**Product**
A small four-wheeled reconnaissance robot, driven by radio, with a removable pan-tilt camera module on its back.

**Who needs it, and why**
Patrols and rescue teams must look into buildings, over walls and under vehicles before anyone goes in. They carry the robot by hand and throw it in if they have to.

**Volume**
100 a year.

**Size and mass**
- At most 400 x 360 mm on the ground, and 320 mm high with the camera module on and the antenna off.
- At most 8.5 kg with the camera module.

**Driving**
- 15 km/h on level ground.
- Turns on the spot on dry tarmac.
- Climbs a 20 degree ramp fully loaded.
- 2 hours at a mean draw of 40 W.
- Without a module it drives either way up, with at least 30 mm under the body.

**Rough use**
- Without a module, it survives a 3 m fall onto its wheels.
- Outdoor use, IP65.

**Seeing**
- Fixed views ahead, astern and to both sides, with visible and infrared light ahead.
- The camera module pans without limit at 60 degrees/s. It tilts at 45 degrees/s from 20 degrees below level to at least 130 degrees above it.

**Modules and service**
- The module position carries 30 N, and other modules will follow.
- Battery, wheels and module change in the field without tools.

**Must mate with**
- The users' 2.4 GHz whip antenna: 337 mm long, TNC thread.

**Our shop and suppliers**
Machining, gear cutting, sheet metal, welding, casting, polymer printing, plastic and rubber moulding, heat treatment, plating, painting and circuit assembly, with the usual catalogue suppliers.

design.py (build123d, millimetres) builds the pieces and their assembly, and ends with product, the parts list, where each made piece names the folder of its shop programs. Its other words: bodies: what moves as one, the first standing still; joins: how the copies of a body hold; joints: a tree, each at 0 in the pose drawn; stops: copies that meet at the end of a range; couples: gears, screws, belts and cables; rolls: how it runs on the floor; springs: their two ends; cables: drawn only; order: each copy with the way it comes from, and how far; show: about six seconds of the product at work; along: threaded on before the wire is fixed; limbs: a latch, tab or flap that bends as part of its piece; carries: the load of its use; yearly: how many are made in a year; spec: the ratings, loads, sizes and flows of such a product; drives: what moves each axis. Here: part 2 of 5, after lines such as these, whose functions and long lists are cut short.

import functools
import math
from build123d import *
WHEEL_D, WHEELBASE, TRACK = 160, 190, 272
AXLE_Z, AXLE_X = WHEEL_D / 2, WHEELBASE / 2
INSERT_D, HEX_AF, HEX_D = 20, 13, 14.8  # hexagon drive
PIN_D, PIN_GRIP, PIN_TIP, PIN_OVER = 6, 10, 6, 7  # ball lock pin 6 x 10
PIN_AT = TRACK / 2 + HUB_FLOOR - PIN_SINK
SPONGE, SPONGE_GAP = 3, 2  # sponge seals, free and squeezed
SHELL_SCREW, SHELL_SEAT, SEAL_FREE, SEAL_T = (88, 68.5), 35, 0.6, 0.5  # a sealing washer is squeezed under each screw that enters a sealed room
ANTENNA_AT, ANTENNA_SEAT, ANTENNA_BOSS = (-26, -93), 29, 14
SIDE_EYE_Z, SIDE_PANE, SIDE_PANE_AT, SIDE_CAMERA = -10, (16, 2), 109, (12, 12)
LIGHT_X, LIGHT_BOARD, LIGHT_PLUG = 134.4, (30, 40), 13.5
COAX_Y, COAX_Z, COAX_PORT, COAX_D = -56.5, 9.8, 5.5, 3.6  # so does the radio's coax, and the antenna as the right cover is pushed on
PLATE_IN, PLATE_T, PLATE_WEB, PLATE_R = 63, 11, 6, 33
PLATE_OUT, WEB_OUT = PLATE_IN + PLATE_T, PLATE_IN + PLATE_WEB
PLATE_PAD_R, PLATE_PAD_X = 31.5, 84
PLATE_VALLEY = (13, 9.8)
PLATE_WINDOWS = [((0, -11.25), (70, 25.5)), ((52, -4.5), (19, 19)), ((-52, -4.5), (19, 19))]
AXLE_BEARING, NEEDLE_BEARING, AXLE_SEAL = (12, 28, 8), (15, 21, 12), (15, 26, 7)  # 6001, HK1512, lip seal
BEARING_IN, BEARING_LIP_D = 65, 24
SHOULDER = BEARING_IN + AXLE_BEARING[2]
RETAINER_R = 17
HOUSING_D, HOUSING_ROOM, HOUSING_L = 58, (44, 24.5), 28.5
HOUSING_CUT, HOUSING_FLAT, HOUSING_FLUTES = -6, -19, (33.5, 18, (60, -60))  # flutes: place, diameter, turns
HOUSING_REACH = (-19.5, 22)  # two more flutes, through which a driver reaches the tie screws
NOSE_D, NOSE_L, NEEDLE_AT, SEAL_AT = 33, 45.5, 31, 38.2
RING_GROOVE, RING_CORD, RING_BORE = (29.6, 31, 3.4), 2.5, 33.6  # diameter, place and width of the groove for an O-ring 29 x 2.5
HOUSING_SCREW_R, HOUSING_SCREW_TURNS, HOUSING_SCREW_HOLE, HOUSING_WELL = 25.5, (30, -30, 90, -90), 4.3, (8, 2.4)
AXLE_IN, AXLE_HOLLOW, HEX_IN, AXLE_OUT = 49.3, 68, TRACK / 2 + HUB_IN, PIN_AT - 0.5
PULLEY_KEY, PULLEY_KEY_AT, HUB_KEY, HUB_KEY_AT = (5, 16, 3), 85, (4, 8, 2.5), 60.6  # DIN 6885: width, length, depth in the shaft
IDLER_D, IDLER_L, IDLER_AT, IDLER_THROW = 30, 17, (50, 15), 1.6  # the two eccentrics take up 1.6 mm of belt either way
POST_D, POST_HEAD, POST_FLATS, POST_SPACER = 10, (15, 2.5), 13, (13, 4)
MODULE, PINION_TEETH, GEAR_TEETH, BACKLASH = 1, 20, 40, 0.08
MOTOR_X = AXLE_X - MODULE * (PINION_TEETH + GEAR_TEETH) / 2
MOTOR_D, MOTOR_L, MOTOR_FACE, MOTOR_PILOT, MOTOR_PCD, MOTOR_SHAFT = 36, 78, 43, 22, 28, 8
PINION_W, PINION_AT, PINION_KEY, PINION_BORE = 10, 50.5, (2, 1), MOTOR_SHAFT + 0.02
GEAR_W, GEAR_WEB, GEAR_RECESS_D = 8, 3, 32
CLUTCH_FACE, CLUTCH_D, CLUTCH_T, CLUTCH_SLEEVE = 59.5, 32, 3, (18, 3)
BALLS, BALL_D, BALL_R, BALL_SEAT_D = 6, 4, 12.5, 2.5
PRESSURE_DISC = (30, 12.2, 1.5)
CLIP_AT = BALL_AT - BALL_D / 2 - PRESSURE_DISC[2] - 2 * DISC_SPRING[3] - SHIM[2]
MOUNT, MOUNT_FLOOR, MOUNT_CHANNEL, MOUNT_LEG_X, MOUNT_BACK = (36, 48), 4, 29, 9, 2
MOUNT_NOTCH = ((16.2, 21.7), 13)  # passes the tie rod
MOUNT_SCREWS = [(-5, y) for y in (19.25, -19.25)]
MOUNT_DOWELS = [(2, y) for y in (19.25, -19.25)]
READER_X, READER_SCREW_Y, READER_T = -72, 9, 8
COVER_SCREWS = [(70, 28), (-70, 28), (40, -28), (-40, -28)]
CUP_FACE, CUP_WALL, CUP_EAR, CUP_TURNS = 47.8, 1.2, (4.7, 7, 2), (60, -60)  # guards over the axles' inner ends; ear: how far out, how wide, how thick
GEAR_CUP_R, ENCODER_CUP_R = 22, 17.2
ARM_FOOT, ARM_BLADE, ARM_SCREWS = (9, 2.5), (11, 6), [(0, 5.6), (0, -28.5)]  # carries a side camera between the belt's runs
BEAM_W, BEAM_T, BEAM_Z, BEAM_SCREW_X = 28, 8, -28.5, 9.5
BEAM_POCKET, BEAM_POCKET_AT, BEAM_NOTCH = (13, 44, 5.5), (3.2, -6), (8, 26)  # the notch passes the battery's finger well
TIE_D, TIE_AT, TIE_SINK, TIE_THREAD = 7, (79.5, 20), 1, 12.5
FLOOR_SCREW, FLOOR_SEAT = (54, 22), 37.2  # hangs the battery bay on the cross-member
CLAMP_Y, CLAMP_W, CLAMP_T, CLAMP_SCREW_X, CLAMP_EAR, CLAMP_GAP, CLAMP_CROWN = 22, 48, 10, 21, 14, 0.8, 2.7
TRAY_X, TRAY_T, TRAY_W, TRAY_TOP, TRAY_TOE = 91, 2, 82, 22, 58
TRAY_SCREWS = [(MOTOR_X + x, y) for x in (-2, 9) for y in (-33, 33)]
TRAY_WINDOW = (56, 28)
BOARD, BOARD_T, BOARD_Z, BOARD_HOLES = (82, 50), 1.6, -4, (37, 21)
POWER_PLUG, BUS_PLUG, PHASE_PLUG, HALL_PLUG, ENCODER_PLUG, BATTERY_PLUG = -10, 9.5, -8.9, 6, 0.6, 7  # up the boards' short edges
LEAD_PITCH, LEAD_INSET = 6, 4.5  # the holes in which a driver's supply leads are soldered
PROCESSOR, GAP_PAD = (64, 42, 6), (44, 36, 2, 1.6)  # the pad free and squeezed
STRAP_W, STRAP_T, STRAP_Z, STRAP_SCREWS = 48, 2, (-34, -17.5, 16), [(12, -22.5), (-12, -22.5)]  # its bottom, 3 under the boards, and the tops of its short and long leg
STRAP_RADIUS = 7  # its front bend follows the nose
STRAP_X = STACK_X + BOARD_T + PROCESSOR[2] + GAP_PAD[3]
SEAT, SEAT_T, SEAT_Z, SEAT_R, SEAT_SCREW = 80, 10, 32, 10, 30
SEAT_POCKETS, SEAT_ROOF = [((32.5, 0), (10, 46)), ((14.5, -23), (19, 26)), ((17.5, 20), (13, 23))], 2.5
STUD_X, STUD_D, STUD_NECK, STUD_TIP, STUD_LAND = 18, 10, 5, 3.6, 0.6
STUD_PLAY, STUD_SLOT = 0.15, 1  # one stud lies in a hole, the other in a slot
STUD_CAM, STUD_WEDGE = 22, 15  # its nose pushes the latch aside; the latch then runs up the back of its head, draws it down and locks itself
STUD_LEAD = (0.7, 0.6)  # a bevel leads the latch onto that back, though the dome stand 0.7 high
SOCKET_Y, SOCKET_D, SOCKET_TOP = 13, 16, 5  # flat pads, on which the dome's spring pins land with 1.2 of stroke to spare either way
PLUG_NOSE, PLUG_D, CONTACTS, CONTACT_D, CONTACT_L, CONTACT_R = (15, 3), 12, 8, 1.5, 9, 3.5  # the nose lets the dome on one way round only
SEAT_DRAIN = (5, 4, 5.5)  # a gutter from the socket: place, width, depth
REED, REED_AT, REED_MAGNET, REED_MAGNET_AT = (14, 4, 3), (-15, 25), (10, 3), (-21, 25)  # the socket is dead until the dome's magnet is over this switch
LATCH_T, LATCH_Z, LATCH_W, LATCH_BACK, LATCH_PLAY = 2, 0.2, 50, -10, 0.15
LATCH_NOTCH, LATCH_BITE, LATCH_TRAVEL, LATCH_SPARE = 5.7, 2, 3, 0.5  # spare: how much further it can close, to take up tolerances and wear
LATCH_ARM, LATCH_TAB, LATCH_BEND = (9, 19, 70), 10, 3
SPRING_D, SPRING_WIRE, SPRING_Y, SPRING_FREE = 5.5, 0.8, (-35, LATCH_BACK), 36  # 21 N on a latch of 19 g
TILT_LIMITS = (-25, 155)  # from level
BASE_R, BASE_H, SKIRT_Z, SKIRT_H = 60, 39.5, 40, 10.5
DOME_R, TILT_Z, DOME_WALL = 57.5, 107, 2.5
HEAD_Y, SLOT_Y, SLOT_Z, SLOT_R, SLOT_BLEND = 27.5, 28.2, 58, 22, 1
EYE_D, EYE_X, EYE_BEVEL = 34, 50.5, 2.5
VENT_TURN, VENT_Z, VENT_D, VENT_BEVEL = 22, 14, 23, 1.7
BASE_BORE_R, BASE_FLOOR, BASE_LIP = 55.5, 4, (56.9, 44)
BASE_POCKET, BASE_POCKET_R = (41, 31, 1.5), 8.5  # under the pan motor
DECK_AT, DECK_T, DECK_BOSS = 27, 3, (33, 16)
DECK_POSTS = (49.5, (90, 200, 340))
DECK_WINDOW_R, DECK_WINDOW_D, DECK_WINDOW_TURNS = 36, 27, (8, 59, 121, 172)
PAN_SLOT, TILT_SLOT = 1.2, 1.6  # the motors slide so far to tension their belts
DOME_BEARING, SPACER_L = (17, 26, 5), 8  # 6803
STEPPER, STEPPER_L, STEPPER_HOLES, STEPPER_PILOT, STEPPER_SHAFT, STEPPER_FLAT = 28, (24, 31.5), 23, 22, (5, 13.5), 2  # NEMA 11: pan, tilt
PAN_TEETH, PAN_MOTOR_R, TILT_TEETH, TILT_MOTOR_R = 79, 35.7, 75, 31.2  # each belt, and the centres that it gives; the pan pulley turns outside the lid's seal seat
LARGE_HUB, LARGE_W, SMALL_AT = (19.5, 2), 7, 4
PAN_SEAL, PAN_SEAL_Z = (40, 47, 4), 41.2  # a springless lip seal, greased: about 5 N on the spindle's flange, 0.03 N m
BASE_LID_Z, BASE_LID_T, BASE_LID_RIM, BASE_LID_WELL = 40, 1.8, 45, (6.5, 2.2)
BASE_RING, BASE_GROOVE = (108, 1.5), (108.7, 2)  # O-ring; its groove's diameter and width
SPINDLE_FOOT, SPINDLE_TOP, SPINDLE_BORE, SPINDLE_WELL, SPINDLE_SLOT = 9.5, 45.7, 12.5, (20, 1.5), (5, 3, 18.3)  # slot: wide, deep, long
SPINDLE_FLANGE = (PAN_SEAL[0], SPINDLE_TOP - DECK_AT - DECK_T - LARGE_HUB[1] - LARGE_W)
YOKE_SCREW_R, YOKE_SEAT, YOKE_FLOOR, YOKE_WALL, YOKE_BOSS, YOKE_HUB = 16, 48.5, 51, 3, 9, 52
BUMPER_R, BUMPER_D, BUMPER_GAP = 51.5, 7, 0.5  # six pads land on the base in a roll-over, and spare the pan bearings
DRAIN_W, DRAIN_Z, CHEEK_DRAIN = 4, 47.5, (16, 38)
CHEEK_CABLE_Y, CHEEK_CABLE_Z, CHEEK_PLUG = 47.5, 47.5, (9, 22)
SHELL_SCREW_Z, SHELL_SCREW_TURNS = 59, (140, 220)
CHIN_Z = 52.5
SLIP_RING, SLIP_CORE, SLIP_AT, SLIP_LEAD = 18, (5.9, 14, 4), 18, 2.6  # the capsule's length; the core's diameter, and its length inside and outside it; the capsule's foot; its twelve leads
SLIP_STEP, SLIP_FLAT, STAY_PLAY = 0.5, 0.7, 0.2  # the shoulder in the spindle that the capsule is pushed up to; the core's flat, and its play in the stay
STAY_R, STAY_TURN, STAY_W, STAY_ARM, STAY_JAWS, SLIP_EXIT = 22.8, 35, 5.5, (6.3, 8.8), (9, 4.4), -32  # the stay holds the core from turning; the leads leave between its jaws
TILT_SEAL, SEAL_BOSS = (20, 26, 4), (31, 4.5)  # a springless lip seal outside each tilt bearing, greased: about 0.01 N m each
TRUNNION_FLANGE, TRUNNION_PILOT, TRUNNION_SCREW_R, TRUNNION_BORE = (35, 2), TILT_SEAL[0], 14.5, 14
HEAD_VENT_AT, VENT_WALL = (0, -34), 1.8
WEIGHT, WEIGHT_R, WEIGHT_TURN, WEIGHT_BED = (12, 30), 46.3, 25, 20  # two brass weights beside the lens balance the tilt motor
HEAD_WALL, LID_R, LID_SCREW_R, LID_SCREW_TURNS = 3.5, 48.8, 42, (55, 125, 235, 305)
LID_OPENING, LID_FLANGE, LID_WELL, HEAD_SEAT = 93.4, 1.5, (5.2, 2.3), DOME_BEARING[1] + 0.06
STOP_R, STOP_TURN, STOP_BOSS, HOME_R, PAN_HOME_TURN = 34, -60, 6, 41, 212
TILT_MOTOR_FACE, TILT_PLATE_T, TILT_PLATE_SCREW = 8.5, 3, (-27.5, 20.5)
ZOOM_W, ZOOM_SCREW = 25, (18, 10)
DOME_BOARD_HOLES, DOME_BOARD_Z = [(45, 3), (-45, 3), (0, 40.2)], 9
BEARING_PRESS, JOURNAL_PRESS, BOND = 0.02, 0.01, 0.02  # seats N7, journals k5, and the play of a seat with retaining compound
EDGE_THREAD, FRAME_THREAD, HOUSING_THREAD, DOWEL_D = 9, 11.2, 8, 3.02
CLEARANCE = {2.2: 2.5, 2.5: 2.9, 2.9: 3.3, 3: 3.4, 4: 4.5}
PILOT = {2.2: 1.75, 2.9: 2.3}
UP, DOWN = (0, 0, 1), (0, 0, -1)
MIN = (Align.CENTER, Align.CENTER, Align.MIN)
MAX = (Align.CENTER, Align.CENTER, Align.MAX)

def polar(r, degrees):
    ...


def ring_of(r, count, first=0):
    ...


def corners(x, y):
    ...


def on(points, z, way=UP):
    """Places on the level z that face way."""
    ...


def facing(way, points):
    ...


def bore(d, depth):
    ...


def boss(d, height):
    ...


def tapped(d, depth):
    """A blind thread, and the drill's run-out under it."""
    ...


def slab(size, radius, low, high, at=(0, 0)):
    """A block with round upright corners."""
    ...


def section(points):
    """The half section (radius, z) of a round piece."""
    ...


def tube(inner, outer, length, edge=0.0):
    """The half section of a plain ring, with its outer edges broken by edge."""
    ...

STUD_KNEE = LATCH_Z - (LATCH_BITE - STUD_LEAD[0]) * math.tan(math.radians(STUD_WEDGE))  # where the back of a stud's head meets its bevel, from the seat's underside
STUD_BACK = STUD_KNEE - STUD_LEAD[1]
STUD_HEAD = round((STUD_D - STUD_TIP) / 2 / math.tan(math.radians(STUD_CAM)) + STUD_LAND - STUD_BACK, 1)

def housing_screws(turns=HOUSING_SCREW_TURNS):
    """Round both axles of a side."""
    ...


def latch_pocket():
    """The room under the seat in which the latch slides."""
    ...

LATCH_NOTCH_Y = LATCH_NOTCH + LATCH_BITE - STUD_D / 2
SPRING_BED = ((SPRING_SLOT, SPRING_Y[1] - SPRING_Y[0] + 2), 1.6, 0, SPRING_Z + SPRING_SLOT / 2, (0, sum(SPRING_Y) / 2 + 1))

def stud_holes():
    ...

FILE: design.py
def make_module_seat():  # four M4 on a 60 square
    with BuildPart() as seat:
        add(slab((SEAT, SEAT), SEAT_R, 0, SEAT_T))
        extrude(latch_pocket(), LATCH_Z + LATCH_T, mode=Mode.SUBTRACT)
        add(slab(*SPRING_BED), mode=Mode.SUBTRACT)
        add([slab(size, 3.5, 0, SEAT_T - SEAT_ROOF, (side * x, y)) for (x, y), size in SEAT_POCKETS for side in (1, -1)], mode=Mode.SUBTRACT)
        with on(corners(SEAT_SCREW, SEAT_SCREW), SEAT_T):
            bore(8, SEAT_T / 2)
            bore(CLEARANCE[4], SEAT_T)
        extrude(stud_holes(), SEAT_T, mode=Mode.SUBTRACT)
        with on([(0, SOCKET_Y)], SEAT_T):
            bore(SOCKET_D + 0.5, SEAT_T)
        with Locations((SEAT_DRAIN[0], SOCKET_Y, SEAT_T)):
            Box(SEAT_DRAIN[1], SEAT, SEAT_DRAIN[2], align=(Align.CENTER, Align.MIN, Align.MAX), mode=Mode.SUBTRACT)
    return seat.part


def latch_outline(reach):
    """The latch as cut, its arm reaching so far: a bar with a notch for each stud and a tongue for the spring."""
    left, right, _ = LATCH_ARM
    with BuildSketch() as latch:
        with Locations((0, LATCH_BACK)):
            RectangleRounded(LATCH_W, LATCH_NOTCH_Y - LATCH_BACK, 2, align=(Align.CENTER, Align.MIN))
            Rectangle(3, 5, align=(Align.CENTER, Align.MAX))
        Polygon((2, 0), (right, 0), (right, reach), (left, reach), (left, SOCKET_Y + 6), (2, SOCKET_Y), align=None)
        with Locations((STUD_X, LATCH_NOTCH_Y + 0.5), (-STUD_X, LATCH_NOTCH_Y + 0.5)):
            SlotCenterToCenter(1, 2 * LATCH_NOTCH, rotation=90, mode=Mode.SUBTRACT)
        with Locations((0, SOCKET_Y + (LATCH_TRAVEL - LATCH_SPARE) / 2)):
            SlotCenterToCenter(LATCH_TRAVEL + LATCH_SPARE, SOCKET_D + 1, rotation=90, mode=Mode.SUBTRACT)
    return latch.sketch


def make_module_latch():
    t, outer = LATCH_T, LATCH_BEND + LATCH_T
    bend = LATCH_ARM[2] - outer
    with BuildPart() as latch:
        extrude(latch_outline(bend), t)
        with BuildSketch(Plane.YZ.offset(LATCH_ARM[0])):  # the thumb tab
            with Locations((bend, outer)):
                Circle(outer)
                Circle(LATCH_BEND, mode=Mode.SUBTRACT)
                Rectangle(outer, outer, align=(Align.MIN, Align.MAX), mode=Mode.INTERSECT)
            with Locations((bend + LATCH_BEND, outer)):
                Rectangle(t, LATCH_TAB - outer, align=(Align.MIN, Align.MIN))
        extrude(amount=LATCH_ARM[1] - LATCH_ARM[0])
    return latch.part


def make_latch_spring():
    with BuildPart() as spring:
        revolve(section(tube(SPRING_D - 2 * SPRING_WIRE, SPRING_D, SPRING_Y[1] - SPRING_Y[0])), Axis.Z)
    return spring.part


def make_contact_seal():  # sponge, round the spring pins
    with BuildPart() as seal:
        revolve(section(tube(2 * CONTACT_R + 3, PLUG_NOSE[0] - 0.6, SPONGE)), Axis.Z)
    return seal.part


def stud_section():
    """From the dome's base."""
    r, neck, rim, tip, shank = (STUD_D - STUD_PLAY) / 2, STUD_NECK / 2, STUD_BACK - SEAT_T, -STUD_HEAD - SEAT_T, LATCH_Z + LATCH_T + 0.5 - SEAT_T
    knee = (STUD_D / 2 - STUD_LEAD[0], STUD_KNEE - SEAT_T)
    root = knee[1] + (knee[0] - neck) * math.tan(math.radians(STUD_WEDGE))
    return [(0, tip), (STUD_TIP / 2, tip), (r, rim - STUD_LAND), (r, rim), knee, (neck, root), (neck, shank), (r, shank), (r, 0), (2.5, 0), (2.5, 9.5), (2, 10), (0, 10)]


def make_module_stud():  # M5 at its top
    with BuildPart() as stud:
        revolve(section(stud_section()), Axis.Z)
    return stud.part




def plate_outline():
    x, z = PLATE_VALLEY
    with BuildSketch() as plate:
        SlotCenterToCenter(WHEELBASE, 2 * PLATE_R)
        Polygon((x, z), (x + PLATE_R - z, PLATE_R), (z - x - PLATE_R, PLATE_R), (-x, z), align=None, mode=Mode.SUBTRACT)
        fillet([v for v in plate.vertices() if abs(v.X) < AXLE_X / 2], 8)
    return plate.sketch


def both_ends(points):
    return [(end * x, y) for end in (1, -1) for x, y in points]


def at_motor(points):
    return [(MOTOR_X + x, y) for x, y in points]


AXLES = both_ends([(AXLE_X, 0)])
RETAINERS = both_ends([(AXLE_X, RETAINER_R), (AXLE_X, -RETAINER_R)])
BEAM_SCREWS = both_ends(at_motor([(BEAM_SCREW_X, BEAM_Z), (-BEAM_SCREW_X, BEAM_Z)]))
BEAM_DOWELS = both_ends([(MOTOR_X, BEAM_Z)])
POST_SCREWS = both_ends([(IDLER_AT[0] + IDLER_THROW, IDLER_AT[1])])
READER_SCREWS = [(READER_X, READER_SCREW_Y), (READER_X, -READER_SCREW_Y)]
TIES, TIE_SEAT_D = both_ends([TIE_AT]), TIE_D + 0.1
CUP_SCREWS = [(end * (AXLE_X + x), y) for end, r in ((1, GEAR_CUP_R), (-1, ENCODER_CUP_R)) for x, y in (polar(r + CUP_EAR[0], turn) for turn in CUP_TURNS)]
COAX_HOLE, COAX_HOLE_D = (ANTENNA_AT[0], COAX_Z), 10.2


def plate_pads():
    """What keeps the full thickness: a pad round each axle and one under each idler."""
    corner = (PLATE_PAD_X - AXLE_X, PLATE_R)
    touch = polar(PLATE_PAD_R, math.degrees(math.atan2(corner[1], corner[0]) + math.acos(PLATE_PAD_R / math.hypot(*corner))))
    with BuildSketch(mode=Mode.PRIVATE) as pad:
        with BuildLine():
            ThreePointArc(touch, (-PLATE_PAD_R, 0), (touch[0], -touch[1]))
            Polyline((touch[0], -touch[1]), (corner[0], -PLATE_R), (0, -PLATE_R))
            ThreePointArc((0, -PLATE_R), (PLATE_R, 0), (0, PLATE_R))
            Polyline((0, PLATE_R), corner, touch)
        make_face()
    with BuildSketch() as pads:
        with PolarLocations(AXLE_X, 2):
            add(pad.sketch)
        with Locations(*both_ends([IDLER_AT])):
            Circle(POST_SPACER[0] / 2)
    return pads.sketch


def make_side_plate():
    with BuildPart() as plate:
        with BuildSketch():
            add(plate_outline())
            for at, size in PLATE_WINDOWS:
                with Locations(at):
                    RectangleRounded(*size, 6, mode=Mode.SUBTRACT)
        extrude(amount=PLATE_WEB)
        extrude(plate_pads(), PLATE_T, dir=UP)
        with on(AXLES, PLATE_T):
            bore(HOUSING_D, PLATE_OUT - SHOULDER)
            bore(AXLE_BEARING[1] - BEARING_PRESS, PLATE_OUT - BEARING_IN)
            bore(BEARING_LIP_D, PLATE_T)
        with on(BEAM_SCREWS + TIES + at_motor(MOUNT_SCREWS), PLATE_T):
            bore(CLEARANCE[4], PLATE_T)
        with on(TIES, 0, DOWN):
            bore(TIE_SEAT_D, TIE_SINK)
        with on([COAX_HOLE], PLATE_T):
            bore(COAX_HOLE_D, PLATE_T)
        with on(BEAM_SCREWS, PLATE_T):
            bore(8, PLATE_T - PLATE_WEB)
        with on(COVER_SCREWS + housing_screws(), PLATE_T):
            bore(4, PLATE_T)
        with on(RETAINERS + READER_SCREWS + POST_SCREWS + CUP_SCREWS + ARM_SCREWS + BEAM_DOWELS + at_motor(MOUNT_DOWELS), PLATE_T):
            bore(3, PLATE_T)
        for way in (1, -1):
            with facing((0, way, 0), [(x, way * PLATE_R, SHELL_SCREW[1] - PLATE_IN) for x in (SHELL_SCREW[0], -SHELL_SCREW[0])]):
                tapped(4, EDGE_THREAD)
    return plate.part


def beam_outline():
    with BuildSketch() as beam:
        Rectangle(BEAM_W, 2 * PLATE_IN)
        with Locations((0, CLAMP_Y)):
            Rectangle(CLAMP_W, CLAMP_T)
        fillet([v for v in beam.vertices() if abs(v.Y) < PLATE_IN - 1], 4.4)
        with Locations((BEAM_NOTCH[0] - BEAM_W / 2, 0)):
            RectangleRounded(CLAMP_W, BEAM_NOTCH[1], 4.4, align=(Align.MAX, Align.CENTER), mode=Mode.SUBTRACT)
    return beam.sketch


BEAM_TAPS = [(x - MOTOR_X, y) for x, y in TRAY_SCREWS] + both_ends([(CLAMP_SCREW_X, CLAMP_Y)])
FLOOR_TAP = (FLOOR_SCREW[0] - MOTOR_X, FLOOR_SCREW[1])


def make_cross_member():
    with BuildPart() as beam:
        extrude(beam_outline(), BEAM_T)
        add(slab(BEAM_POCKET[:2], 4.5, BEAM_T - BEAM_POCKET[2], BEAM_T, BEAM_POCKET_AT), mode=Mode.SUBTRACT)
        with on(BEAM_TAPS, BEAM_T):
            bore(3, BEAM_T)
        with on([FLOOR_TAP], BEAM_T):
            bore(4, BEAM_T)
        for way in (1, -1):
            with facing((0, way, 0), [(x, way * PLATE_IN, BEAM_T / 2) for x in (BEAM_SCREW_X, -BEAM_SCREW_X)]):
                tapped(4, FRAME_THREAD)
            with facing((0, way, 0), [(0, way * PLATE_IN, BEAM_T / 2)]):
                bore(DOWEL_D, 7)
    return beam.part


def tie_section():
    r, end = TIE_D / 2, PLATE_IN + TIE_SINK
    return [(0, -end), (r - 0.2, -end), (r, 0.2 - end), (r, end - 0.2), (r - 0.2, end), (0, end)]


def make_tie_rod():
    with BuildPart() as rod:
        revolve(section(tie_section()), Axis.Z)
        for way in (UP, DOWN):
            with on([(0, 0)], way[2] * (PLATE_IN + TIE_SINK), way):
                tapped(4, TIE_THREAD)
    return rod.part


def housing_section():
    r, room, deep, nose = HOUSING_D / 2 - 0.02, HOUSING_ROOM[0] / 2, HOUSING_ROOM[1], NOSE_D / 2
    needle, seal, (groove, at, wide) = (NEEDLE_BEARING[1] - BEARING_PRESS) / 2, AXLE_SEAL[1] / 2, RING_GROOVE
    outside = [(r - 0.3, 0), (r, 0.3), (r, HOUSING_L - 0.5), (r - 0.5, HOUSING_L), (nose, HOUSING_L), (nose, at), (groove / 2, at), (groove / 2, at + wide), (nose, at + wide), (nose, NOSE_L - 1.5), (nose - 0.6, NOSE_L)]
    inside = [(seal + 0.4, NOSE_L), (seal, NOSE_L - 1), (seal, SEAL_AT), (needle, SEAL_AT), (needle, deep + 0.4), (needle + 0.4, deep), (room, deep), (room, 0)]
    return outside + inside


HOUSING_HOLES = [polar(HOUSING_SCREW_R, turn) for turn in HOUSING_SCREW_TURNS]
HOUSING_FLUTES_AT = [polar(HOUSING_FLUTES[0], turn) for turn in HOUSING_FLUTES[2]] + [HOUSING_REACH, (HOUSING_REACH[0], -HOUSING_REACH[1])]


def make_axle_housing():
    """Half a bell over the pulley that carries the needle bearing and the seal. It unscrews from outside to free the belt."""
    with BuildPart() as housing:
        revolve(section(housing_section()), Axis.Z)
        for x, high in ((HOUSING_CUT, HOUSING_ROOM[1]), (HOUSING_FLAT, HOUSING_L)):
            with Locations((x, 0, 0)):
                Box(HOUSING_D, HOUSING_D, high, align=(Align.MAX, Align.CENTER, Align.MIN), mode=Mode.SUBTRACT)
        with on(HOUSING_FLUTES_AT, HOUSING_L):
            bore(HOUSING_FLUTES[1], HOUSING_L)
        with on(HOUSING_HOLES, HOUSING_L):
            bore(*HOUSING_WELL)
            bore(HOUSING_SCREW_HOLE, HOUSING_L)
        with on([(HOUSING_SCREW_R, 0)], HOUSING_L):
            tapped(4, HOUSING_THREAD)
    return housing.part


def axle_section():
    """From the bearing's shoulder, where z = 0."""
    small, big, hexagon, pin = (AXLE_BEARING[0] + JOURNAL_PRESS) / 2, NEEDLE_BEARING[0] / 2, HEX_D / 2, PIN_D / 2 + 0.05
    start, clip, step, end = (z - SHOULDER for z in (AXLE_IN, CLIP_AT, HEX_IN, AXLE_OUT))
    catch = PIN_AT - PIN_GRIP - SHOULDER
    outside = [(0, start), (small - 0.2, start), (small, start + 0.2), (small, clip - 1), (small - 0.25, clip - 1), (small - 0.25, clip + 0.1), (small, clip + 0.1), (small, 0), (big - 0.3, 0), (big, 0.3), (big, step), (hexagon, step), (hexagon, end - 2), (hexagon - 1, end)]
    inside = [(pin, end), (pin, catch), (pin + 0.7, catch), (pin + 0.7, catch - 3), (pin, catch - 3), (pin, end - AXLE_HOLLOW), (0, end - AXLE_HOLLOW)]
    return outside + inside


AXLE_KEYS = [(PULLEY_KEY, PULLEY_KEY_AT - SHOULDER, NEEDLE_BEARING[0] / 2), (HUB_KEY, HUB_KEY_AT - SHOULDER, AXLE_BEARING[0] / 2)]


def make_axle():
    with BuildPart() as axle:
        revolve(section(axle_section()), Axis.Z)
        with BuildSketch(Plane.XY.offset(HEX_IN - SHOULDER)):
            Circle(HEX_D)
            RegularPolygon(HEX_AF / 2, 6, major_radius=False, mode=Mode.SUBTRACT)
        extrude(amount=AXLE_OUT - HEX_IN, mode=Mode.SUBTRACT)
        for (wide, long, deep), z, r in AXLE_KEYS:
            with BuildSketch(Plane.YZ.offset(r - deep)):
                with Locations((0, z)):
                    SlotOverall(long, wide, rotation=90)
            extrude(amount=2 * deep, mode=Mode.SUBTRACT)
    return axle.part


def gear_outline(teeth):
    """Involute teeth at 20 degrees, one of them on +x."""
    pitch, alpha = MODULE * teeth / 2, math.radians(20)
    base, root, tip = pitch * math.cos(alpha), pitch - 1.25 * MODULE, pitch + MODULE
    involute = lambda r: math.tan(a := math.acos(min(base / r, 1))) - a
    half = lambda r: math.degrees((math.pi * MODULE - 2 * BACKLASH) / (4 * pitch) + involute(pitch) - involute(r))
    with BuildSketch() as gear:
        with BuildLine():
            for k in range(teeth):
                turn = 360 * k / teeth
                up, down = ([polar(r, turn + way * half(r)) for r in (root, pitch, tip)] for way in (-1, 1))
                ThreePointArc(*up)
                Line(up[-1], down[-1])
                ThreePointArc(*down[::-1])
                Line(down[0], polar(root, turn + 360 / teeth - half(root)))
        make_face()
    return gear.sketch


def keyway(bore_d, wide, deep):
    Box(bore_d / 2 + deep, wide, 100, align=(Align.MIN, Align.CENTER, Align.CENTER), mode=Mode.SUBTRACT)


def make_pinion():
    with BuildPart() as pinion:
        extrude(gear_outline(PINION_TEETH), PINION_W)
        Hole(PINION_BORE / 2)
        keyway(MOTOR_SHAFT, *PINION_KEY)
    return pinion.part


def make_clutch_gear():
    """Runs free on the clutch hub."""
    with BuildPart() as gear:
        extrude(gear_outline(GEAR_TEETH), GEAR_W)
        with on([(0, 0)], GEAR_W):
            bore(GEAR_RECESS_D, GEAR_W - GEAR_WEB)
            bore(CLUTCH_SLEEVE[0], GEAR_W)
        with on(ring_of(BALL_R, BALLS, 30), GEAR_WEB):
            bore(BALL_D + 0.1, GEAR_WEB)
    return gear.part


def clutch_hub_section():
    """From the face with the ball seats toward the gear."""
    r, sleeve, back = AXLE_BEARING[0] / 2 + 0.02, CLUTCH_SLEEVE[0] / 2 - 0.03, CLUTCH_FACE - BEARING_IN
    return [(r, back), (8.5, back), (8.5, -CLUTCH_T), (CLUTCH_D / 2, -CLUTCH_T), (CLUTCH_D / 2, 0), (sleeve, 0), (sleeve, CLUTCH_SLEEVE[1] - 0.3), (sleeve - 0.3, CLUTCH_SLEEVE[1]), (r, CLUTCH_SLEEVE[1])]


def make_clutch_hub():
    with BuildPart() as hub:
        revolve(section(clutch_hub_section()), Axis.Z)
        with on(ring_of(BALL_R, BALLS, 30), 0):
            bore(BALL_SEAT_D, CLUTCH_T)
        keyway(AXLE_BEARING[0], HUB_KEY[0], HUB_KEY[0] - HUB_KEY[2] + 0.1)
    return hub.part


def make_pressure_disc():
    with BuildPart() as disc:
        boss(PRESSURE_DISC[0], PRESSURE_DISC[2])
        Hole(PRESSURE_DISC[1] / 2)
    return disc.part


POST_TOP = POST_SPACER[1] + IDLER_L + POST_HEAD[1]


def post_section():
    """From the side plate. It ends short of it, so that its head clamps the idler's sleeve and the spacer."""
    r, head, neck = POST_D / 2 - 0.01, POST_HEAD[0] / 2, POST_TOP - POST_HEAD[1]
    return [(0, 0.3), (r - 0.3, 0.3), (r, 0.6), (r, neck), (head, neck), (head, POST_TOP), (0, POST_TOP)]


def make_idler_post():
    """Turned about its off-centre screw by a spanner on its flats, it tensions the belt."""
    with BuildPart() as post:
        revolve(section(post_section()), Axis.Z)
        Box(2 * POST_FLATS, POST_FLATS, POST_TOP, align=MIN, mode=Mode.INTERSECT)
        with on([(IDLER_THROW, 0)], POST_TOP):
            bore(3.2, POST_TOP)
    return post.part


def mount_outline():
    with BuildSketch() as mount:
        RectangleRounded(*MOUNT, 3)
        with Locations(MOUNT_NOTCH[0]):
            Circle(MOUNT_NOTCH[1] / 2, mode=Mode.SUBTRACT)
    return mount.sketch


PINION_ROOM = ((2 * MOUNT[0], MOUNT_CHANNEL), 6.5, (MOUNT[0] / 2 + MOUNT_BACK, 0))


def make_motor_mount():  # for a 36 mm gearhead: pilot 22, four M3 on 28; it shuts the pinion in on three sides
    high = PLATE_IN - MOTOR_FACE
    with BuildPart() as mount:
        extrude(mount_outline(), high)
        add(slab(*PINION_ROOM[:2], MOUNT_FLOOR, high, PINION_ROOM[2]), mode=Mode.SUBTRACT)
        with Locations((MOUNT_LEG_X, 0, MOUNT_FLOOR)):
            Box(MOUNT[0], 2 * MOUNT[1], high, align=(Align.MIN, Align.CENTER, Align.MIN), mode=Mode.SUBTRACT)
        with on([(0, 0)], MOUNT_FLOOR):
            bore(MOTOR_PILOT + 0.04, MOUNT_FLOOR)
        with on(ring_of(MOTOR_PCD / 2, 4, 45), MOUNT_FLOOR):
            bore(3.2, MOUNT_FLOOR)
        with on(MOUNT_SCREWS, high):
            tapped(4, FRAME_THREAD)
        with on(MOUNT_DOWELS, high):
            bore(DOWEL_D, 6)
            bore(2.8, 7)
    return mount.part


def guard_cup(r):
    """A cup over an axle's inner end, with two ears on the side plate; z from the hull's middle plane."""
    out, wide, t = CUP_EAR
    with BuildPart() as cup:
        with BuildSketch(Plane.XY.offset(PLATE_IN)):
            for turn in CUP_TURNS:
                SlotCenterPoint(polar(r, turn), polar(r + out, turn), wide)
        extrude(amount=-t)
        with on([(0, 0)], CUP_FACE):
            boss(2 * (r + CUP_WALL), PLATE_IN - CUP_FACE)
        with on([(0, 0)], PLATE_IN):
            bore(2 * r, PLATE_IN - CUP_FACE - 1)
        with on([polar(r + out, turn) for turn in CUP_TURNS], PLATE_IN):
            bore(CLEARANCE[3], t)
    return cup.part


def make_gear_guard():
    """Keeps the leads off the clutch gear."""
    mesh, rod, leg = 13.8 + MOTOR_X - AXLE_X, TIE_AT[0] - AXLE_X + TIE_D / 2 + 0.5, MOUNT_CHANNEL / 2
    with BuildPart() as guard:
        add(guard_cup(GEAR_CUP_R))
        with BuildSketch():
            Polygon((mesh, -PLATE_R), (mesh, leg), (rod, leg), (rod, PLATE_R), (-PLATE_R, PLATE_R), (-PLATE_R, -PLATE_R), align=None)
        extrude(amount=PLATE_IN, mode=Mode.SUBTRACT)
    return guard.part


def make_encoder_guard():
    """Keeps the leads off the trailing axle's end and its ring."""
    with BuildPart() as guard:
        add(guard_cup(ENCODER_CUP_R))
        with Locations((-ENCODER_CUP_R, 0, PLATE_IN)):
            Box(8, 18, READER_T + 0.4, align=MAX, mode=Mode.SUBTRACT)
    return guard.part


SIDE_CAMERA_AT = SIDE_PANE_AT - SIDE_CAMERA[1] - 0.2


def make_camera_arm():
    """Holds a side camera on the plate, and leads its cable through the belt in a closed blade. In the side's coordinates."""
    (wide, t), eye, (top, bottom) = ARM_FOOT, (0, SIDE_EYE_Z), (y for _, y in ARM_SCREWS)
    with BuildPart() as arm:
        add(slab((wide, top - bottom + 8), 3, WEB_OUT, WEB_OUT + t, (0, (top + bottom) / 2)))
        add(slab(ARM_BLADE, 2, WEB_OUT, SIDE_CAMERA_AT, eye))
        with on([eye], SIDE_CAMERA_AT - 1.2):
            boss(SIDE_CAMERA[0] + 2.6, 5.4)
        with on([eye], SIDE_PANE_AT):
            bore(SIDE_CAMERA[0] + 0.2, SIDE_PANE_AT - SIDE_CAMERA_AT)
        add(slab([v - 2.8 for v in ARM_BLADE], 0.8, WEB_OUT, SIDE_CAMERA_AT, eye), mode=Mode.SUBTRACT)
        with on(ARM_SCREWS, WEB_OUT + t):
            bore(CLEARANCE[3], t)
    return arm.part


def clamp_outline(half):
    """A half of the clamp round the motor's tail, about the motor's axis."""
    with BuildSketch() as clamp:
        if half == "saddle":
            Rectangle(CLAMP_W, -BEAM_Z - BEAM_T / 2, align=(Align.CENTER, Align.MAX))
        else:
            Circle(MOTOR_D / 2 + CLAMP_CROWN)
            Rectangle(CLAMP_W, 2 * CLAMP_EAR)
            split(bisect_by=Plane.XZ.offset(-CLAMP_GAP), keep=Keep.BOTTOM)
            fillet([v for v in clamp.vertices() if abs(v.X) < CLAMP_SCREW_X and v.Y > CLAMP_EAR - 1], 4.2)
        Circle(MOTOR_D / 2, mode=Mode.SUBTRACT)
    return clamp.sketch


def make_motor_saddle():
    with BuildPart() as saddle:
        extrude(clamp_outline("saddle"), CLAMP_T)
        with facing((0, 1, 0), [(x, 0, CLAMP_T / 2) for x in (CLAMP_SCREW_X, -CLAMP_SCREW_X)]):
            bore(CLEARANCE[3], MOTOR_D)
    return saddle.part


def make_motor_cap():
    with BuildPart() as cap:
        extrude(clamp_outline("cap"), CLAMP_T)
        with facing((0, 1, 0), [(x, MOTOR_D, CLAMP_T / 2) for x in (CLAMP_SCREW_X, -CLAMP_SCREW_X)]):
            bore(CLEARANCE[3], MOTOR_D)
    return cap.part


TRAY_Z = BEAM_Z - BEAM_T / 2 - TRAY_T
TRAY_RADIUS = 2


def make_board_tray():  # about the hull's centre
    with BuildPart() as tray:
        with BuildSketch(Plane.XZ) as bent:
            heel = TRAY_X + TRAY_T
            Polygon((TRAY_TOE, TRAY_Z), (heel, TRAY_Z), (heel, TRAY_TOP), (TRAY_X, TRAY_TOP), (TRAY_X, TRAY_Z + TRAY_T), (TRAY_TOE, TRAY_Z + TRAY_T), align=None)
            fillet(bent.vertices().sort_by_distance((heel, TRAY_Z))[0], TRAY_RADIUS + TRAY_T)
            fillet(bent.vertices().sort_by_distance((TRAY_X, TRAY_Z + TRAY_T))[0], TRAY_RADIUS)
        extrude(amount=TRAY_W / 2, both=True)
        with on(TRAY_SCREWS, TRAY_Z + TRAY_T):
            bore(CLEARANCE[3], TRAY_T)
        with facing((1, 0, 0), [(heel, y, BOARD_Z + z) for y, z in corners(*BOARD_HOLES)] + [(heel, *at) for at in STRAP_SCREWS]):
            bore(CLEARANCE[3], TRAY_T)
        with BuildSketch(Plane.YZ.offset(TRAY_X)):
            with Locations((0, BOARD_Z)):
                RectangleRounded(*TRAY_WINDOW, 5)
        extrude(amount=TRAY_T, mode=Mode.SUBTRACT)
    return tray.part


CLINCH_NUT = (4.2, 6.3, 1.5)  # hole, body, height


def make_heat_strap():
    """Leads the processor's heat under the boards into the front tray and the frame. About the hull's centre."""
    heel, face, t, (low, short, long) = TRAY_X + TRAY_T, STRAP_X, STRAP_T, STRAP_Z
    with BuildPart() as strap:
        with BuildSketch(Plane.XZ) as bent:
            Polygon((heel, low), (face + t, low), (face + t, long), (face, long), (face, low + t), (heel + t, low + t), (heel + t, short), (heel, short), align=None)
            for inner, outer, r in ((heel + t, heel, TRAY_RADIUS), (face, face + t, STRAP_RADIUS)):
                fillet(bent.vertices().sort_by_distance((inner, low + t))[0], r)
                fillet(bent.vertices().sort_by_distance((outer, low))[0], r + t)
        extrude(amount=STRAP_W / 2, both=True)
        with facing((1, 0, 0), [(heel + t, *at) for at in STRAP_SCREWS]):
            bore(CLINCH_NUT[0], t)
    return strap.part


def make_gap_pad():  # between the processor and the strap
    return slab(GAP_PAD[:2], 2, 0, GAP_PAD[2])


def stack_board():
    with BuildPart() as board:
        add(slab(BOARD, 2, 0, BOARD_T))
        with on(corners(*BOARD_HOLES), BOARD_T):
            bore(3.2, BOARD_T)
    return board.part

def make_driver_board():
    with BuildPart() as board:
        add(stack_board())
        with on([(LEAD_INSET - BOARD[0] / 2, POWER_PLUG + way * LEAD_PITCH / 2) for way in (1, -1)], BOARD_T):
            bore(2.15, BOARD_T)
    return board.part


def make_power_board():
    return stack_board()


def make_light_board():
    return slab(LIGHT_BOARD, 1, 0, BOARD_T)


# ---------------------------------------------------------------- Camera dome


def dome_skin(wall=0.0):
    """The fork's outer body: a skirt, a cove, a cylinder and a half ball; with wall the room in it."""
    r, skirt, top = DOME_R - wall, BASE_R - wall, SKIRT_Z + SKIRT_H
    with BuildPart() as skin:
        with BuildSketch(Plane.XZ):
            with BuildLine():
                Polyline((0, TILT_Z + r), (0, SKIRT_Z), (skirt, SKIRT_Z), (skirt, top - wall))
                TangentArc((r, top + 6 - wall), (skirt, top - wall), tangent=(0, -1))
                Line((r, top + 6 - wall), (r, TILT_Z))
                RadiusArc((r, TILT_Z), (0, TILT_Z + r), -r)
            make_face()
        revolve(axis=Axis.Z)
    return skin.part


def slot_outline(grow=0.0):
    """The U between the fork's cheeks, seen along the line of sight."""
    with BuildSketch(Plane.YZ) as slot:
        with Locations((0, SLOT_Z - grow)):
            Rectangle(2 * (SLOT_Y + grow), 3 * DOME_R, align=(Align.CENTER, Align.MIN))
        fillet(slot.vertices().group_by(Axis.Y)[0], SLOT_R + grow)
    return slot.sketch


DECK_SCREWS = [polar(DECK_POSTS[0], turn) for turn in DECK_POSTS[1]]
DECK_WINDOWS = [polar(DECK_WINDOW_R, turn) for turn in DECK_WINDOW_TURNS]
PAN_MOTOR_AT, STAY_AT = (0, -PAN_MOTOR_R), polar(STAY_R, STAY_TURN)
PAN_HOME_AT = polar(HOME_R, PAN_HOME_TURN)
YOKE_SCREWS = ring_of(YOKE_SCREW_R, 6)
TRUNNION_SCREWS = [polar(TRUNNION_SCREW_R, turn) for turn in (0, 180, 270)]
TRUNNION_SEAT, HEAD_OUT = SLOT_Y + YOKE_BOSS, HEAD_Y + SEAL_BOSS[1]
STOP_AT = polar(STOP_R, STOP_TURN)
WEIGHTS = [polar(WEIGHT_R, turn) for turn in (WEIGHT_TURN, -WEIGHT_TURN)]
LID_SCREWS = [polar(LID_SCREW_R, turn) for turn in LID_SCREW_TURNS]


def both_sides(point):
    return [point, (point[0], -point[1])]


def base_section():
    lip, top = BASE_LIP
    return [(0, 0), (BASE_R - 0.6, 0), (BASE_R, 0.6), (BASE_R, BASE_H - 0.3), (BASE_R - 0.3, BASE_H), (lip, BASE_H), (lip, top - 0.4), (lip - 0.4, top), (BASE_BORE_R + 0.4, top), (BASE_BORE_R, top - 0.8), (BASE_BORE_R, BASE_FLOOR), (0, BASE_FLOOR)]


def make_dome_base():
    with BuildPart() as base:
        revolve(section(base_section()), Axis.Z)
        with facing((*polar(1, VENT_TURN), 0), [(*polar(BASE_R, VENT_TURN), VENT_Z)]):
            bore(VENT_D, 3)
            bore(10, 6)
            Cone(VENT_D / 2, VENT_D / 2 + VENT_BEVEL, VENT_BEVEL, align=MAX, mode=Mode.SUBTRACT)
        with on([(STUD_X, 0), (-STUD_X, 0)], BASE_FLOOR):
            bore(5.1, BASE_FLOOR)
        with on([(0, SOCKET_Y)], BASE_FLOOR):
            bore(PLUG_D, BASE_FLOOR)
        with on(DECK_SCREWS + DOME_BOARD_HOLES, BASE_FLOOR):
            bore(3, BASE_FLOOR)
        with on([REED_MAGNET_AT], BASE_FLOOR):
            bore(REED_MAGNET[0] + 0.1, REED_MAGNET[1])
        add(slab(BASE_POCKET[:2], BASE_POCKET_R, BASE_FLOOR - BASE_POCKET[2], BASE_FLOOR, PAN_MOTOR_AT), mode=Mode.SUBTRACT)
    return base.part


def base_lid_section():
    r, top, under, seat = BASE_BORE_R - 0.05, BASE_LIP[1], BASE_LIP[1] - BASE_LID_T, PAN_SEAL[1] / 2
    hole, nose, groove, middle = PAN_SEAL[0] / 2 + 1, seat + 2, BASE_GROOVE[0] / 2, (BASE_LID_Z + top) / 2
    low, high, crest = middle - BASE_GROOVE[1] / 2, middle + BASE_GROOVE[1] / 2, PAN_SEAL_Z + PAN_SEAL[2]
    underside = [(hole, BASE_LID_Z), (nose, BASE_LID_Z), (nose, under), (BASE_LID_RIM, under), (BASE_LID_RIM, BASE_LID_Z)]
    rim = [(r - 0.3, BASE_LID_Z), (r, BASE_LID_Z + 0.3), (r, low), (groove, low), (groove, high), (r, high), (r, top)]
    return underside + rim + [(nose, top), (nose, crest), (seat + 0.3, crest), (seat, crest - 0.5), (seat, PAN_SEAL_Z), (hole, PAN_SEAL_Z)]


def make_base_lid():
    """Shuts the base with an O-ring, and carries the pan seal on a raised seat."""
    with BuildPart() as lid:
        revolve(section(base_lid_section()), Axis.Z)
        with on(DECK_SCREWS, BASE_LIP[1]):
            bore(*BASE_LID_WELL)
            bore(CLEARANCE[3], BASE_LIP[1] - BASE_LID_Z)
    return lid.part


def deck_section():
    r, seat, (wide, long) = BASE_BORE_R - 0.05, (DOME_BEARING[1] + BOND) / 2, DECK_BOSS
    floor = DECK_T - 2 * DOME_BEARING[2] - SPACER_L
    return [(seat - 0.8, -long), (wide / 2, -long), (wide / 2, 0), (r - 0.5, 0), (r, 0.5), (r, DECK_T), (seat + 0.3, DECK_T), (seat, DECK_T - 0.3), (seat, floor), (seat - 0.8, floor)]


def stepper_holes(at):
    return [(at[0] + x, at[1] + y) for x, y in corners(STEPPER_HOLES / 2, STEPPER_HOLES / 2)]


def pan_slots(points, wide):
    with BuildSketch() as slots:
        with Locations(*points):
            SlotCenterToCenter(PAN_SLOT, wide, rotation=90)
    return slots.sketch


def make_pan_deck():  # takes a NEMA 11 face
    with BuildPart() as deck:
        revolve(section(deck_section()), Axis.Z)
        extrude(pan_slots([PAN_MOTOR_AT], STEPPER_PILOT + 0.5), DECK_T, mode=Mode.SUBTRACT)
        extrude(pan_slots(stepper_holes(PAN_MOTOR_AT), CLEARANCE[2.5]), DECK_T, mode=Mode.SUBTRACT)
        with on(DECK_WINDOWS, DECK_T):
            bore(DECK_WINDOW_D, DECK_T)
        with on(DECK_SCREWS + [PAN_HOME_AT], DECK_T):
            bore(CLEARANCE[3], DECK_T)
        with on([STAY_AT], DECK_T):
            bore(CLEARANCE[2.2], DECK_T)
    return deck.part


def core_outline(play=0.0):
    """The end of the slip ring's core, with its flat away from the leads."""
    r = SLIP_CORE[0] / 2 + play
    with BuildSketch() as core:
        Circle(r)
        with Locations(Rot(0, 0, SLIP_EXIT) * Pos(SLIP_FLAT - r, 0)):
            Rectangle(r, 2 * r, align=(Align.MAX, Align.CENTER), mode=Mode.SUBTRACT)
    return core.sketch


def make_slip_ring_stay():
    """Hangs from the deck and reaches up into the spindle, where its socket keeps the slip ring's core from turning by its flat, and lets it float.."""
    (low, high), (jaws, mouth), top = STAY_ARM, STAY_JAWS, SLIP_AT - 0.5
    with BuildPart() as stay:
        with BuildSketch(Plane.XY.offset(low)):
            SlotCenterPoint(polar(STAY_R / 2, STAY_TURN), STAY_AT, STAY_W)
        extrude(amount=high - low)
        with on([STAY_AT], low):
            boss(STAY_W, DECK_AT - low)
        with on([(0, 0)], low):
            boss(jaws, top - low)
        with BuildSketch(Plane.XY.offset(SLIP_AT - SLIP_CORE[2] - STAY_PLAY)):
            add(core_outline(STAY_PLAY))
        extrude(amount=top, mode=Mode.SUBTRACT)
        with BuildSketch():
            SlotCenterPoint(polar(jaws / 2, SLIP_EXIT), (0, 0), mouth)
        extrude(amount=top, mode=Mode.SUBTRACT)
        with on([STAY_AT], DECK_AT):
            bore(PILOT[2.2], 8)
    return stay.part


def spacer_section():
    return tube(DOME_BEARING[1] - 3, DOME_BEARING[1] - 0.1, SPACER_L, 0.3)


def make_bearing_spacer():
    with BuildPart() as spacer:
        revolve(section(spacer_section()), Axis.Z)
    return spacer.part


PAN_CLIP_AT = DECK_AT + DECK_T - 2 * DOME_BEARING[2] - SPACER_L - 0.1


def spindle_section():
    """From the top of its flange."""
    r, hole, (flange, t), (well, deep) = DOME_BEARING[0] / 2 - 0.01, SPINDLE_BORE / 2, SPINDLE_FLANGE, SPINDLE_WELL
    foot, clip, stop = (z - SPINDLE_TOP for z in (SPINDLE_FOOT, PAN_CLIP_AT, SLIP_AT + SLIP_RING))
    return [(hole, foot), (r - 0.5, foot), (r, foot + 0.5), (r, clip - 1.1), (r - 0.4, clip - 1.1), (r - 0.4, clip), (r, clip), (r, -t), (flange / 2, -t), (flange / 2, -1), (flange / 2 - 0.5, 0), (well / 2, 0), (well / 2, -deep), (hole - SLIP_STEP, -deep), (hole - SLIP_STEP, stop), (hole, stop)]


def spindle_slot():
    wide, _, long = SPINDLE_SLOT
    with BuildSketch() as slot:
        with Locations((0, (long - wide / 2) / 2)):
            SlotCenterToCenter(long - wide / 2, wide, rotation=90)
    return slot.sketch


def make_pan_spindle():
    """The pan seal runs on its flange. The cable leaves by the slot, where it is potted."""
    with BuildPart() as spindle:
        revolve(section(spindle_section()), Axis.Z)
        extrude(spindle_slot(), -SPINDLE_SLOT[1], mode=Mode.SUBTRACT)
        with on(YOKE_SCREWS, 0):
            bore(CLEARANCE[3], SPINDLE_FLANGE[1])
    return spindle.part


def chin(low, grow=0.0):
    """The strip under the slot; without it the shell passes over the ball."""
    with BuildPart() as strip:
        with BuildSketch(Plane.XY.offset(low)):
            Circle(DOME_R + 0.2 + grow)
            Rectangle(2 * BASE_R, 2 * (SLOT_Y + grow), mode=Mode.INTERSECT)
        extrude(amount=SLOT_Z + SLOT_R - low)
    return strip.part


def blended_chin():
    """The slot's foot, round which the blend of its lips runs on."""
    top = SLOT_Z + 2 * SLOT_R
    with BuildPart() as strip:
        with on([(0, 0)], YOKE_FLOOR):
            boss(2 * DOME_R, top - YOKE_FLOOR)
        extrude(slot_outline(), BASE_R, both=True, mode=Mode.SUBTRACT)
        fillet([edge for edge in strip.edges() if YOKE_FLOOR + 1 < edge.center().Z < top - 1 and math.hypot(edge.center().X, edge.center().Y) > DOME_R - 0.1 and edge.center().Z >= SLOT_Z - 0.1], SLOT_BLEND + 0.5)
        with on([(0, 0)], YOKE_FLOOR):
            Box(2 * BASE_R, 2 * (SLOT_Y - 0.2), SLOT_Z + SLOT_R - YOKE_FLOOR, align=MIN, mode=Mode.INTERSECT)
    return strip.part


def make_yoke():
    """The fork's frame: a floor with a bowl for the head, and the two inner walls of the cheeks, slotted for the head to drop in with its trunnions."""
    foot = BASE_LIP[1] + BUMPER_GAP
    with BuildPart() as yoke:
        extrude(slot_outline(YOKE_WALL), BASE_R, both=True)
        with Locations((0, 0, YOKE_FLOOR)):
            Box(2 * BASE_R, 2 * (SLOT_Y + YOKE_WALL), SLOT_R + 8, align=MIN)
            boss(2 * BASE_R, YOKE_WALL)
        with Locations(*[Location((*polar(DOME_R - 7, turn), YOKE_FLOOR), (0, 0, turn)) for turn in SHELL_SCREW_TURNS]):
            Box(14, 7, SHELL_SCREW_Z + 3.5 - YOKE_FLOOR, align=MIN)
        add(dome_skin(DOME_WALL + 0.2), mode=Mode.INTERSECT)
        extrude(slot_outline(), BASE_R, both=True, mode=Mode.SUBTRACT)
        add(blended_chin())
        with on([(0, 0)], YOKE_FLOOR, DOWN):  # the hub, which is bedded in sealant on the spindle
            boss(YOKE_HUB, YOKE_FLOOR - SPINDLE_TOP)
            boss(SPINDLE_WELL[0] - 0.3, YOKE_FLOOR - SPINDLE_TOP + SPINDLE_WELL[1] - 0.3)
        with on(ring_of(BUMPER_R, 6), YOKE_FLOOR, DOWN):
            boss(BUMPER_D, YOKE_FLOOR - foot)
        with BuildSketch(Plane.YZ):  # the cable's way out, under the bowl
            low, high = SPINDLE_TOP - SPINDLE_WELL[1], CHEEK_CABLE_Z + 1.8
            Polygon((-7, low), (YOKE_HUB / 2, low), (YOKE_HUB / 2, high), (18, high), (4, SPINDLE_TOP + 0.6), (-7, SPINDLE_TOP + 0.6), align=None)
        extrude(amount=SPINDLE_SLOT[0] / 2, both=True, mode=Mode.SUBTRACT)
        with Locations((0, 2, DRAIN_Z)):  # rain and sand leave the bowl on the other side, and run off under the skirt
            Box(DRAIN_W, YOKE_HUB, YOKE_FLOOR - DRAIN_Z, align=(Align.CENTER, Align.MAX, Align.MIN), mode=Mode.SUBTRACT)
        with Locations(Location((0, 0, TILT_Z), (90, 0, 0))):
            add(head_skin(-1, SLOT_Y), mode=Mode.SUBTRACT)
        with on(YOKE_SCREWS, SLOT_Z):
            bore(6.2, SLOT_Z - YOKE_SEAT)
            bore(CLEARANCE[3], SLOT_Z - SPINDLE_TOP)
        with on([(0, CHEEK_CABLE_Y)], YOKE_FLOOR + YOKE_WALL):
            bore(CHEEK_PLUG[0] + 0.2, YOKE_WALL)
        with on(corners(*CHEEK_DRAIN), YOKE_FLOOR + YOKE_WALL):
            bore(DRAIN_W, YOKE_WALL)
        with on([(0, -HOME_R)], YOKE_FLOOR, DOWN):
            boss(7, YOKE_FLOOR - foot)
        with on([(0, -HOME_R)], foot, DOWN):
            bore(4.1, 2)
        for side in (1, -1):
            with facing((0, side, 0), [(0, side * (SLOT_Y + 1), TILT_Z)]):
                boss(TRUNNION_FLANGE[0] + 4, YOKE_BOSS - 1)
            with facing((0, side, 0), [(x, side * TRUNNION_SEAT, TILT_Z + z) for x, z in TRUNNION_SCREWS]):
                bore(PILOT[2.2], YOKE_BOSS)
        for wide, side in ((TRUNNION_PILOT + 0.3, TRUNNION_SEAT), (SEAL_BOSS[0] + 1.4, SLOT_Y + SEAL_BOSS[1])):
            with BuildSketch(Plane.XZ):
                with Locations((0, TILT_Z + DOME_R / 2)):
                    SlotCenterToCenter(DOME_R, wide, rotation=90)
            extrude(amount=side, both=True, mode=Mode.SUBTRACT)
        with facing((0, 1, 0), [(STOP_AT[0], SLOT_Y + STOP_BOSS, TILT_Z + STOP_AT[1])]):  # the stop screw comes out, and lets the head out
            Cylinder(4.5, STOP_BOSS - 1, align=MAX)
            bore(4, 4.5)
            bore(3.2, STOP_BOSS + 1)
        with facing((0, 1, 0), [(-HOME_R, SLOT_Y + YOKE_WALL, TILT_Z)]):
            bore(4.1, 2)
        for turn in SHELL_SCREW_TURNS:
            with facing((*polar(1, turn), 0), [(*polar(DOME_R, turn), SHELL_SCREW_Z)]):
                bore(PILOT[2.9], 11)
    return yoke.part


def slot_lip(way, side):
    """What the blend takes off a lip of the slot, level with the tilt axis."""
    corner = (way * math.sqrt(DOME_R**2 - SLOT_Y**2), side * SLOT_Y, 0)
    with BuildSketch(mode=Mode.PRIVATE) as cheek:
        Circle(DOME_R + 0.1)
        split(bisect_by=Plane((0, side * (SLOT_Y - 0.1), 0), z_dir=(0, side, 0)))
        fillet(cheek.vertices().sort_by_distance(corner)[0], SLOT_BLEND + 0.5)
    with BuildSketch(Plane.XY.offset(TILT_Z)) as lip:
        with Locations(corner):
            Circle(3)
        add(cheek.sketch, mode=Mode.SUBTRACT)
    return lip.sketch


def make_dome_shell():
    with BuildPart() as shell:
        add(dome_skin())
        add(dome_skin(DOME_WALL), mode=Mode.SUBTRACT)
        add(chin(SKIRT_Z), mode=Mode.SUBTRACT)
        with Locations((0, 0, CHIN_Z)):  # a seam round the chin, which is part of the yoke
            Box(2 * BASE_R, 2 * SLOT_Y, 3 * DOME_R, align=MIN, mode=Mode.SUBTRACT)
        for side in (1, -1):  # the slot's lips are blended
            for way in (1, -1):
                extrude(slot_lip(way, side), SLOT_Z + SLOT_R - TILT_Z, dir=UP, mode=Mode.SUBTRACT)
            revolve(slot_lip(-1, side), Axis((0, 0, TILT_Z), (0, 1, 0)), 180, mode=Mode.SUBTRACT)
        for turn in SHELL_SCREW_TURNS:  # two screws at the back
            with facing((*polar(1, turn), 0), [(*polar(BASE_R + 1, turn), SHELL_SCREW_Z)]):
                bore(6, BASE_R + 1 - DOME_R + 0.5)
                bore(CLEARANCE[2.9], 8)
    return shell.part


def head_skin(wall=0.0, half=HEAD_Y):
    """A ball with two flat sides. The head looks along x, y is its top, and it tilts about z."""
    r = DOME_R - wall
    rim = math.sqrt(r**2 - half**2)
    with BuildPart() as ball:
        with BuildSketch(Plane.XZ):
            with BuildLine():
                ThreePointArc((-rim, -half), (-r, 0), (-rim, half))
                Polyline((-rim, half), (0, half), (0, -half), (-rim, -half))
            make_face()
        revolve(axis=Axis.Z)
    return ball.part


def bearing_seat(z, way):
    """A seat for a 6803 in a wall whose outside lies at z, and a collar outside it for the seal."""
    with on([(0, 0)], z, (0, 0, -way[2])):
        boss(DOME_BEARING[1] + 6, DOME_BEARING[2] + 1.5)
    with on([(0, 0)], z, way):
        boss(*SEAL_BOSS)
        bore(DOME_BEARING[1] - 3, DOME_BEARING[2] + 1.5)
    with on([(0, 0)], z + way[2] * SEAL_BOSS[1], way):
        bore(HEAD_SEAT, SEAL_BOSS[1] + DOME_BEARING[2])
        Cone(HEAD_SEAT / 2, HEAD_SEAT / 2 + 0.5, 0.5, align=MAX, mode=Mode.SUBTRACT)


def make_camera_head():
    inner = HEAD_Y - HEAD_WALL
    with BuildPart() as head:
        add(head_skin())
        fillet(head.faces().filter_by(Plane.XY).edges(), SLOT_BLEND)
        add(head_skin(DOME_WALL, inner), mode=Mode.SUBTRACT)
        with facing((1, 0, 0), [(EYE_X - 2.5, 0, 0)]):
            boss(EYE_D + 4, 5)
        with facing((1, 0, 0), [(DOME_R, 0, 0)]):
            bore(EYE_D, DOME_R - EYE_X)
            bore(EYE_D - 6, 10)
        with facing((1, 0, 0), [(EYE_X + 2, 0, 0)]):
            Cone(EYE_D / 2, EYE_D / 2 + EYE_BEVEL, EYE_BEVEL, align=MIN, mode=Mode.SUBTRACT)
        with on([(0, 0)], HEAD_Y):
            bore(2 * LID_R + 0.5, LID_FLANGE + 1)
            bore(LID_OPENING, HEAD_WALL + 1)
        bearing_seat(-HEAD_Y, DOWN)
        with BuildPart(mode=Mode.PRIVATE) as beds:  # the weights are bonded into them from the middle
            with PolarLocations(WEIGHT_R, 2, -WEIGHT_TURN, 2 * WEIGHT_TURN, endpoint=True):
                with Locations((1.5, 0, 0)):
                    Box(WEIGHT[0], WEIGHT[0] + 2, WEIGHT_BED, align=(Align.MIN, Align.CENTER, Align.CENTER))
                Cylinder(WEIGHT[0] / 2 + 0.1, WEIGHT_BED, mode=Mode.SUBTRACT)
            add(head_skin(1), mode=Mode.INTERSECT)
            with facing((1, 0, 0), [(EYE_X - 1, 0, 0)]):
                Cylinder(EYE_D / 2 + EYE_BEVEL + 0.5, 10, align=MIN, mode=Mode.SUBTRACT)
        add(beds.part)
        with on(LID_SCREWS, -inner):
            boss(6, 2 * inner)
        with on(LID_SCREWS, inner):
            bore(PILOT[2.2], 9)
        with on(both_sides(ZOOM_SCREW), -inner):
            boss(8, inner - ZOOM_W / 2)
        with on(both_sides(ZOOM_SCREW), -HEAD_Y, DOWN):
            bore(LID_WELL[0], 3)
            bore(CLEARANCE[2.5], HEAD_Y - ZOOM_W / 2)
        with BuildSketch(Plane.XY.offset(-HEAD_Y)):  # the stop pin's groove
            with BuildLine(mode=Mode.PRIVATE) as sweep:
                CenterArc((0, 0), STOP_R, STOP_TURN - 1 - TILT_LIMITS[1], TILT_LIMITS[1] - TILT_LIMITS[0] + 2)
            SlotArc(sweep.edge(), 4)
        extrude(amount=2, mode=Mode.SUBTRACT)
    return head.part


def make_head_lid():
    """Carries the whole tilt drive, whose belt is tensioned on the bench."""
    foot = TILT_MOTOR_FACE + TILT_PLATE_T - HEAD_Y
    with BuildPart() as lid:
        with on([(0, 0)], 0, DOWN):
            boss(2 * LID_R, LID_FLANGE)
            boss(LID_OPENING - 0.5, HEAD_WALL)
        bearing_seat(0, UP)
        with on(both_sides(TILT_PLATE_SCREW), foot):
            boss(10, -foot)
        with on(both_sides(TILT_PLATE_SCREW), foot, DOWN):
            bore(PILOT[2.2], 9)
        with on(LID_SCREWS, 0):
            bore(*LID_WELL)
            bore(CLEARANCE[2.2], HEAD_WALL)
        with on([HEAD_VENT_AT], 0):
            bore(17, HEAD_WALL - VENT_WALL)
            bore(10, HEAD_WALL)
    return lid.part


def weight_section():
    r, half = WEIGHT[0] / 2, WEIGHT[1] / 2
    return [(0, -half), (r - 0.5, -half), (r, 0.5 - half), (r, half - 0.5), (r - 0.5, half), (0, half)]


def make_counterweight():
    with BuildPart() as weight:
        revolve(section(weight_section()), Axis.Z)
    return weight.part


def make_lid_gasket():  # sponge, squeezed from 1.5 to 1
    with BuildPart() as gasket:
        revolve(section(tube(LID_OPENING, 2 * LID_R, 1.5)), Axis.Z)
    return gasket.part


def trunnion_section(end, hole):
    """From the face of its flange toward the head; the tilt seal runs on the pilot."""
    (flange, t), pilot, r, step = TRUNNION_FLANGE, TRUNNION_PILOT / 2, DOME_BEARING[0] / 2 - 0.01, TRUNNION_SEAT - HEAD_Y
    top = step + DOME_BEARING[2] - 0.2
    return [(hole / 2, -t), (flange / 2, -t), (flange / 2, 0), (pilot, 0), (pilot, step - 0.8), (pilot - 0.4, step), (r, step), (r, top - 0.5), (r - 0.5, top), *[(x, top + z) for x, z in end]]


CABLE_END = [(TRUNNION_BORE / 2, 0)]
HEX_L, LARGE_MIDDLE = LARGE_HUB[1] + LARGE_W, LARGE_HUB[1] + LARGE_W / 2
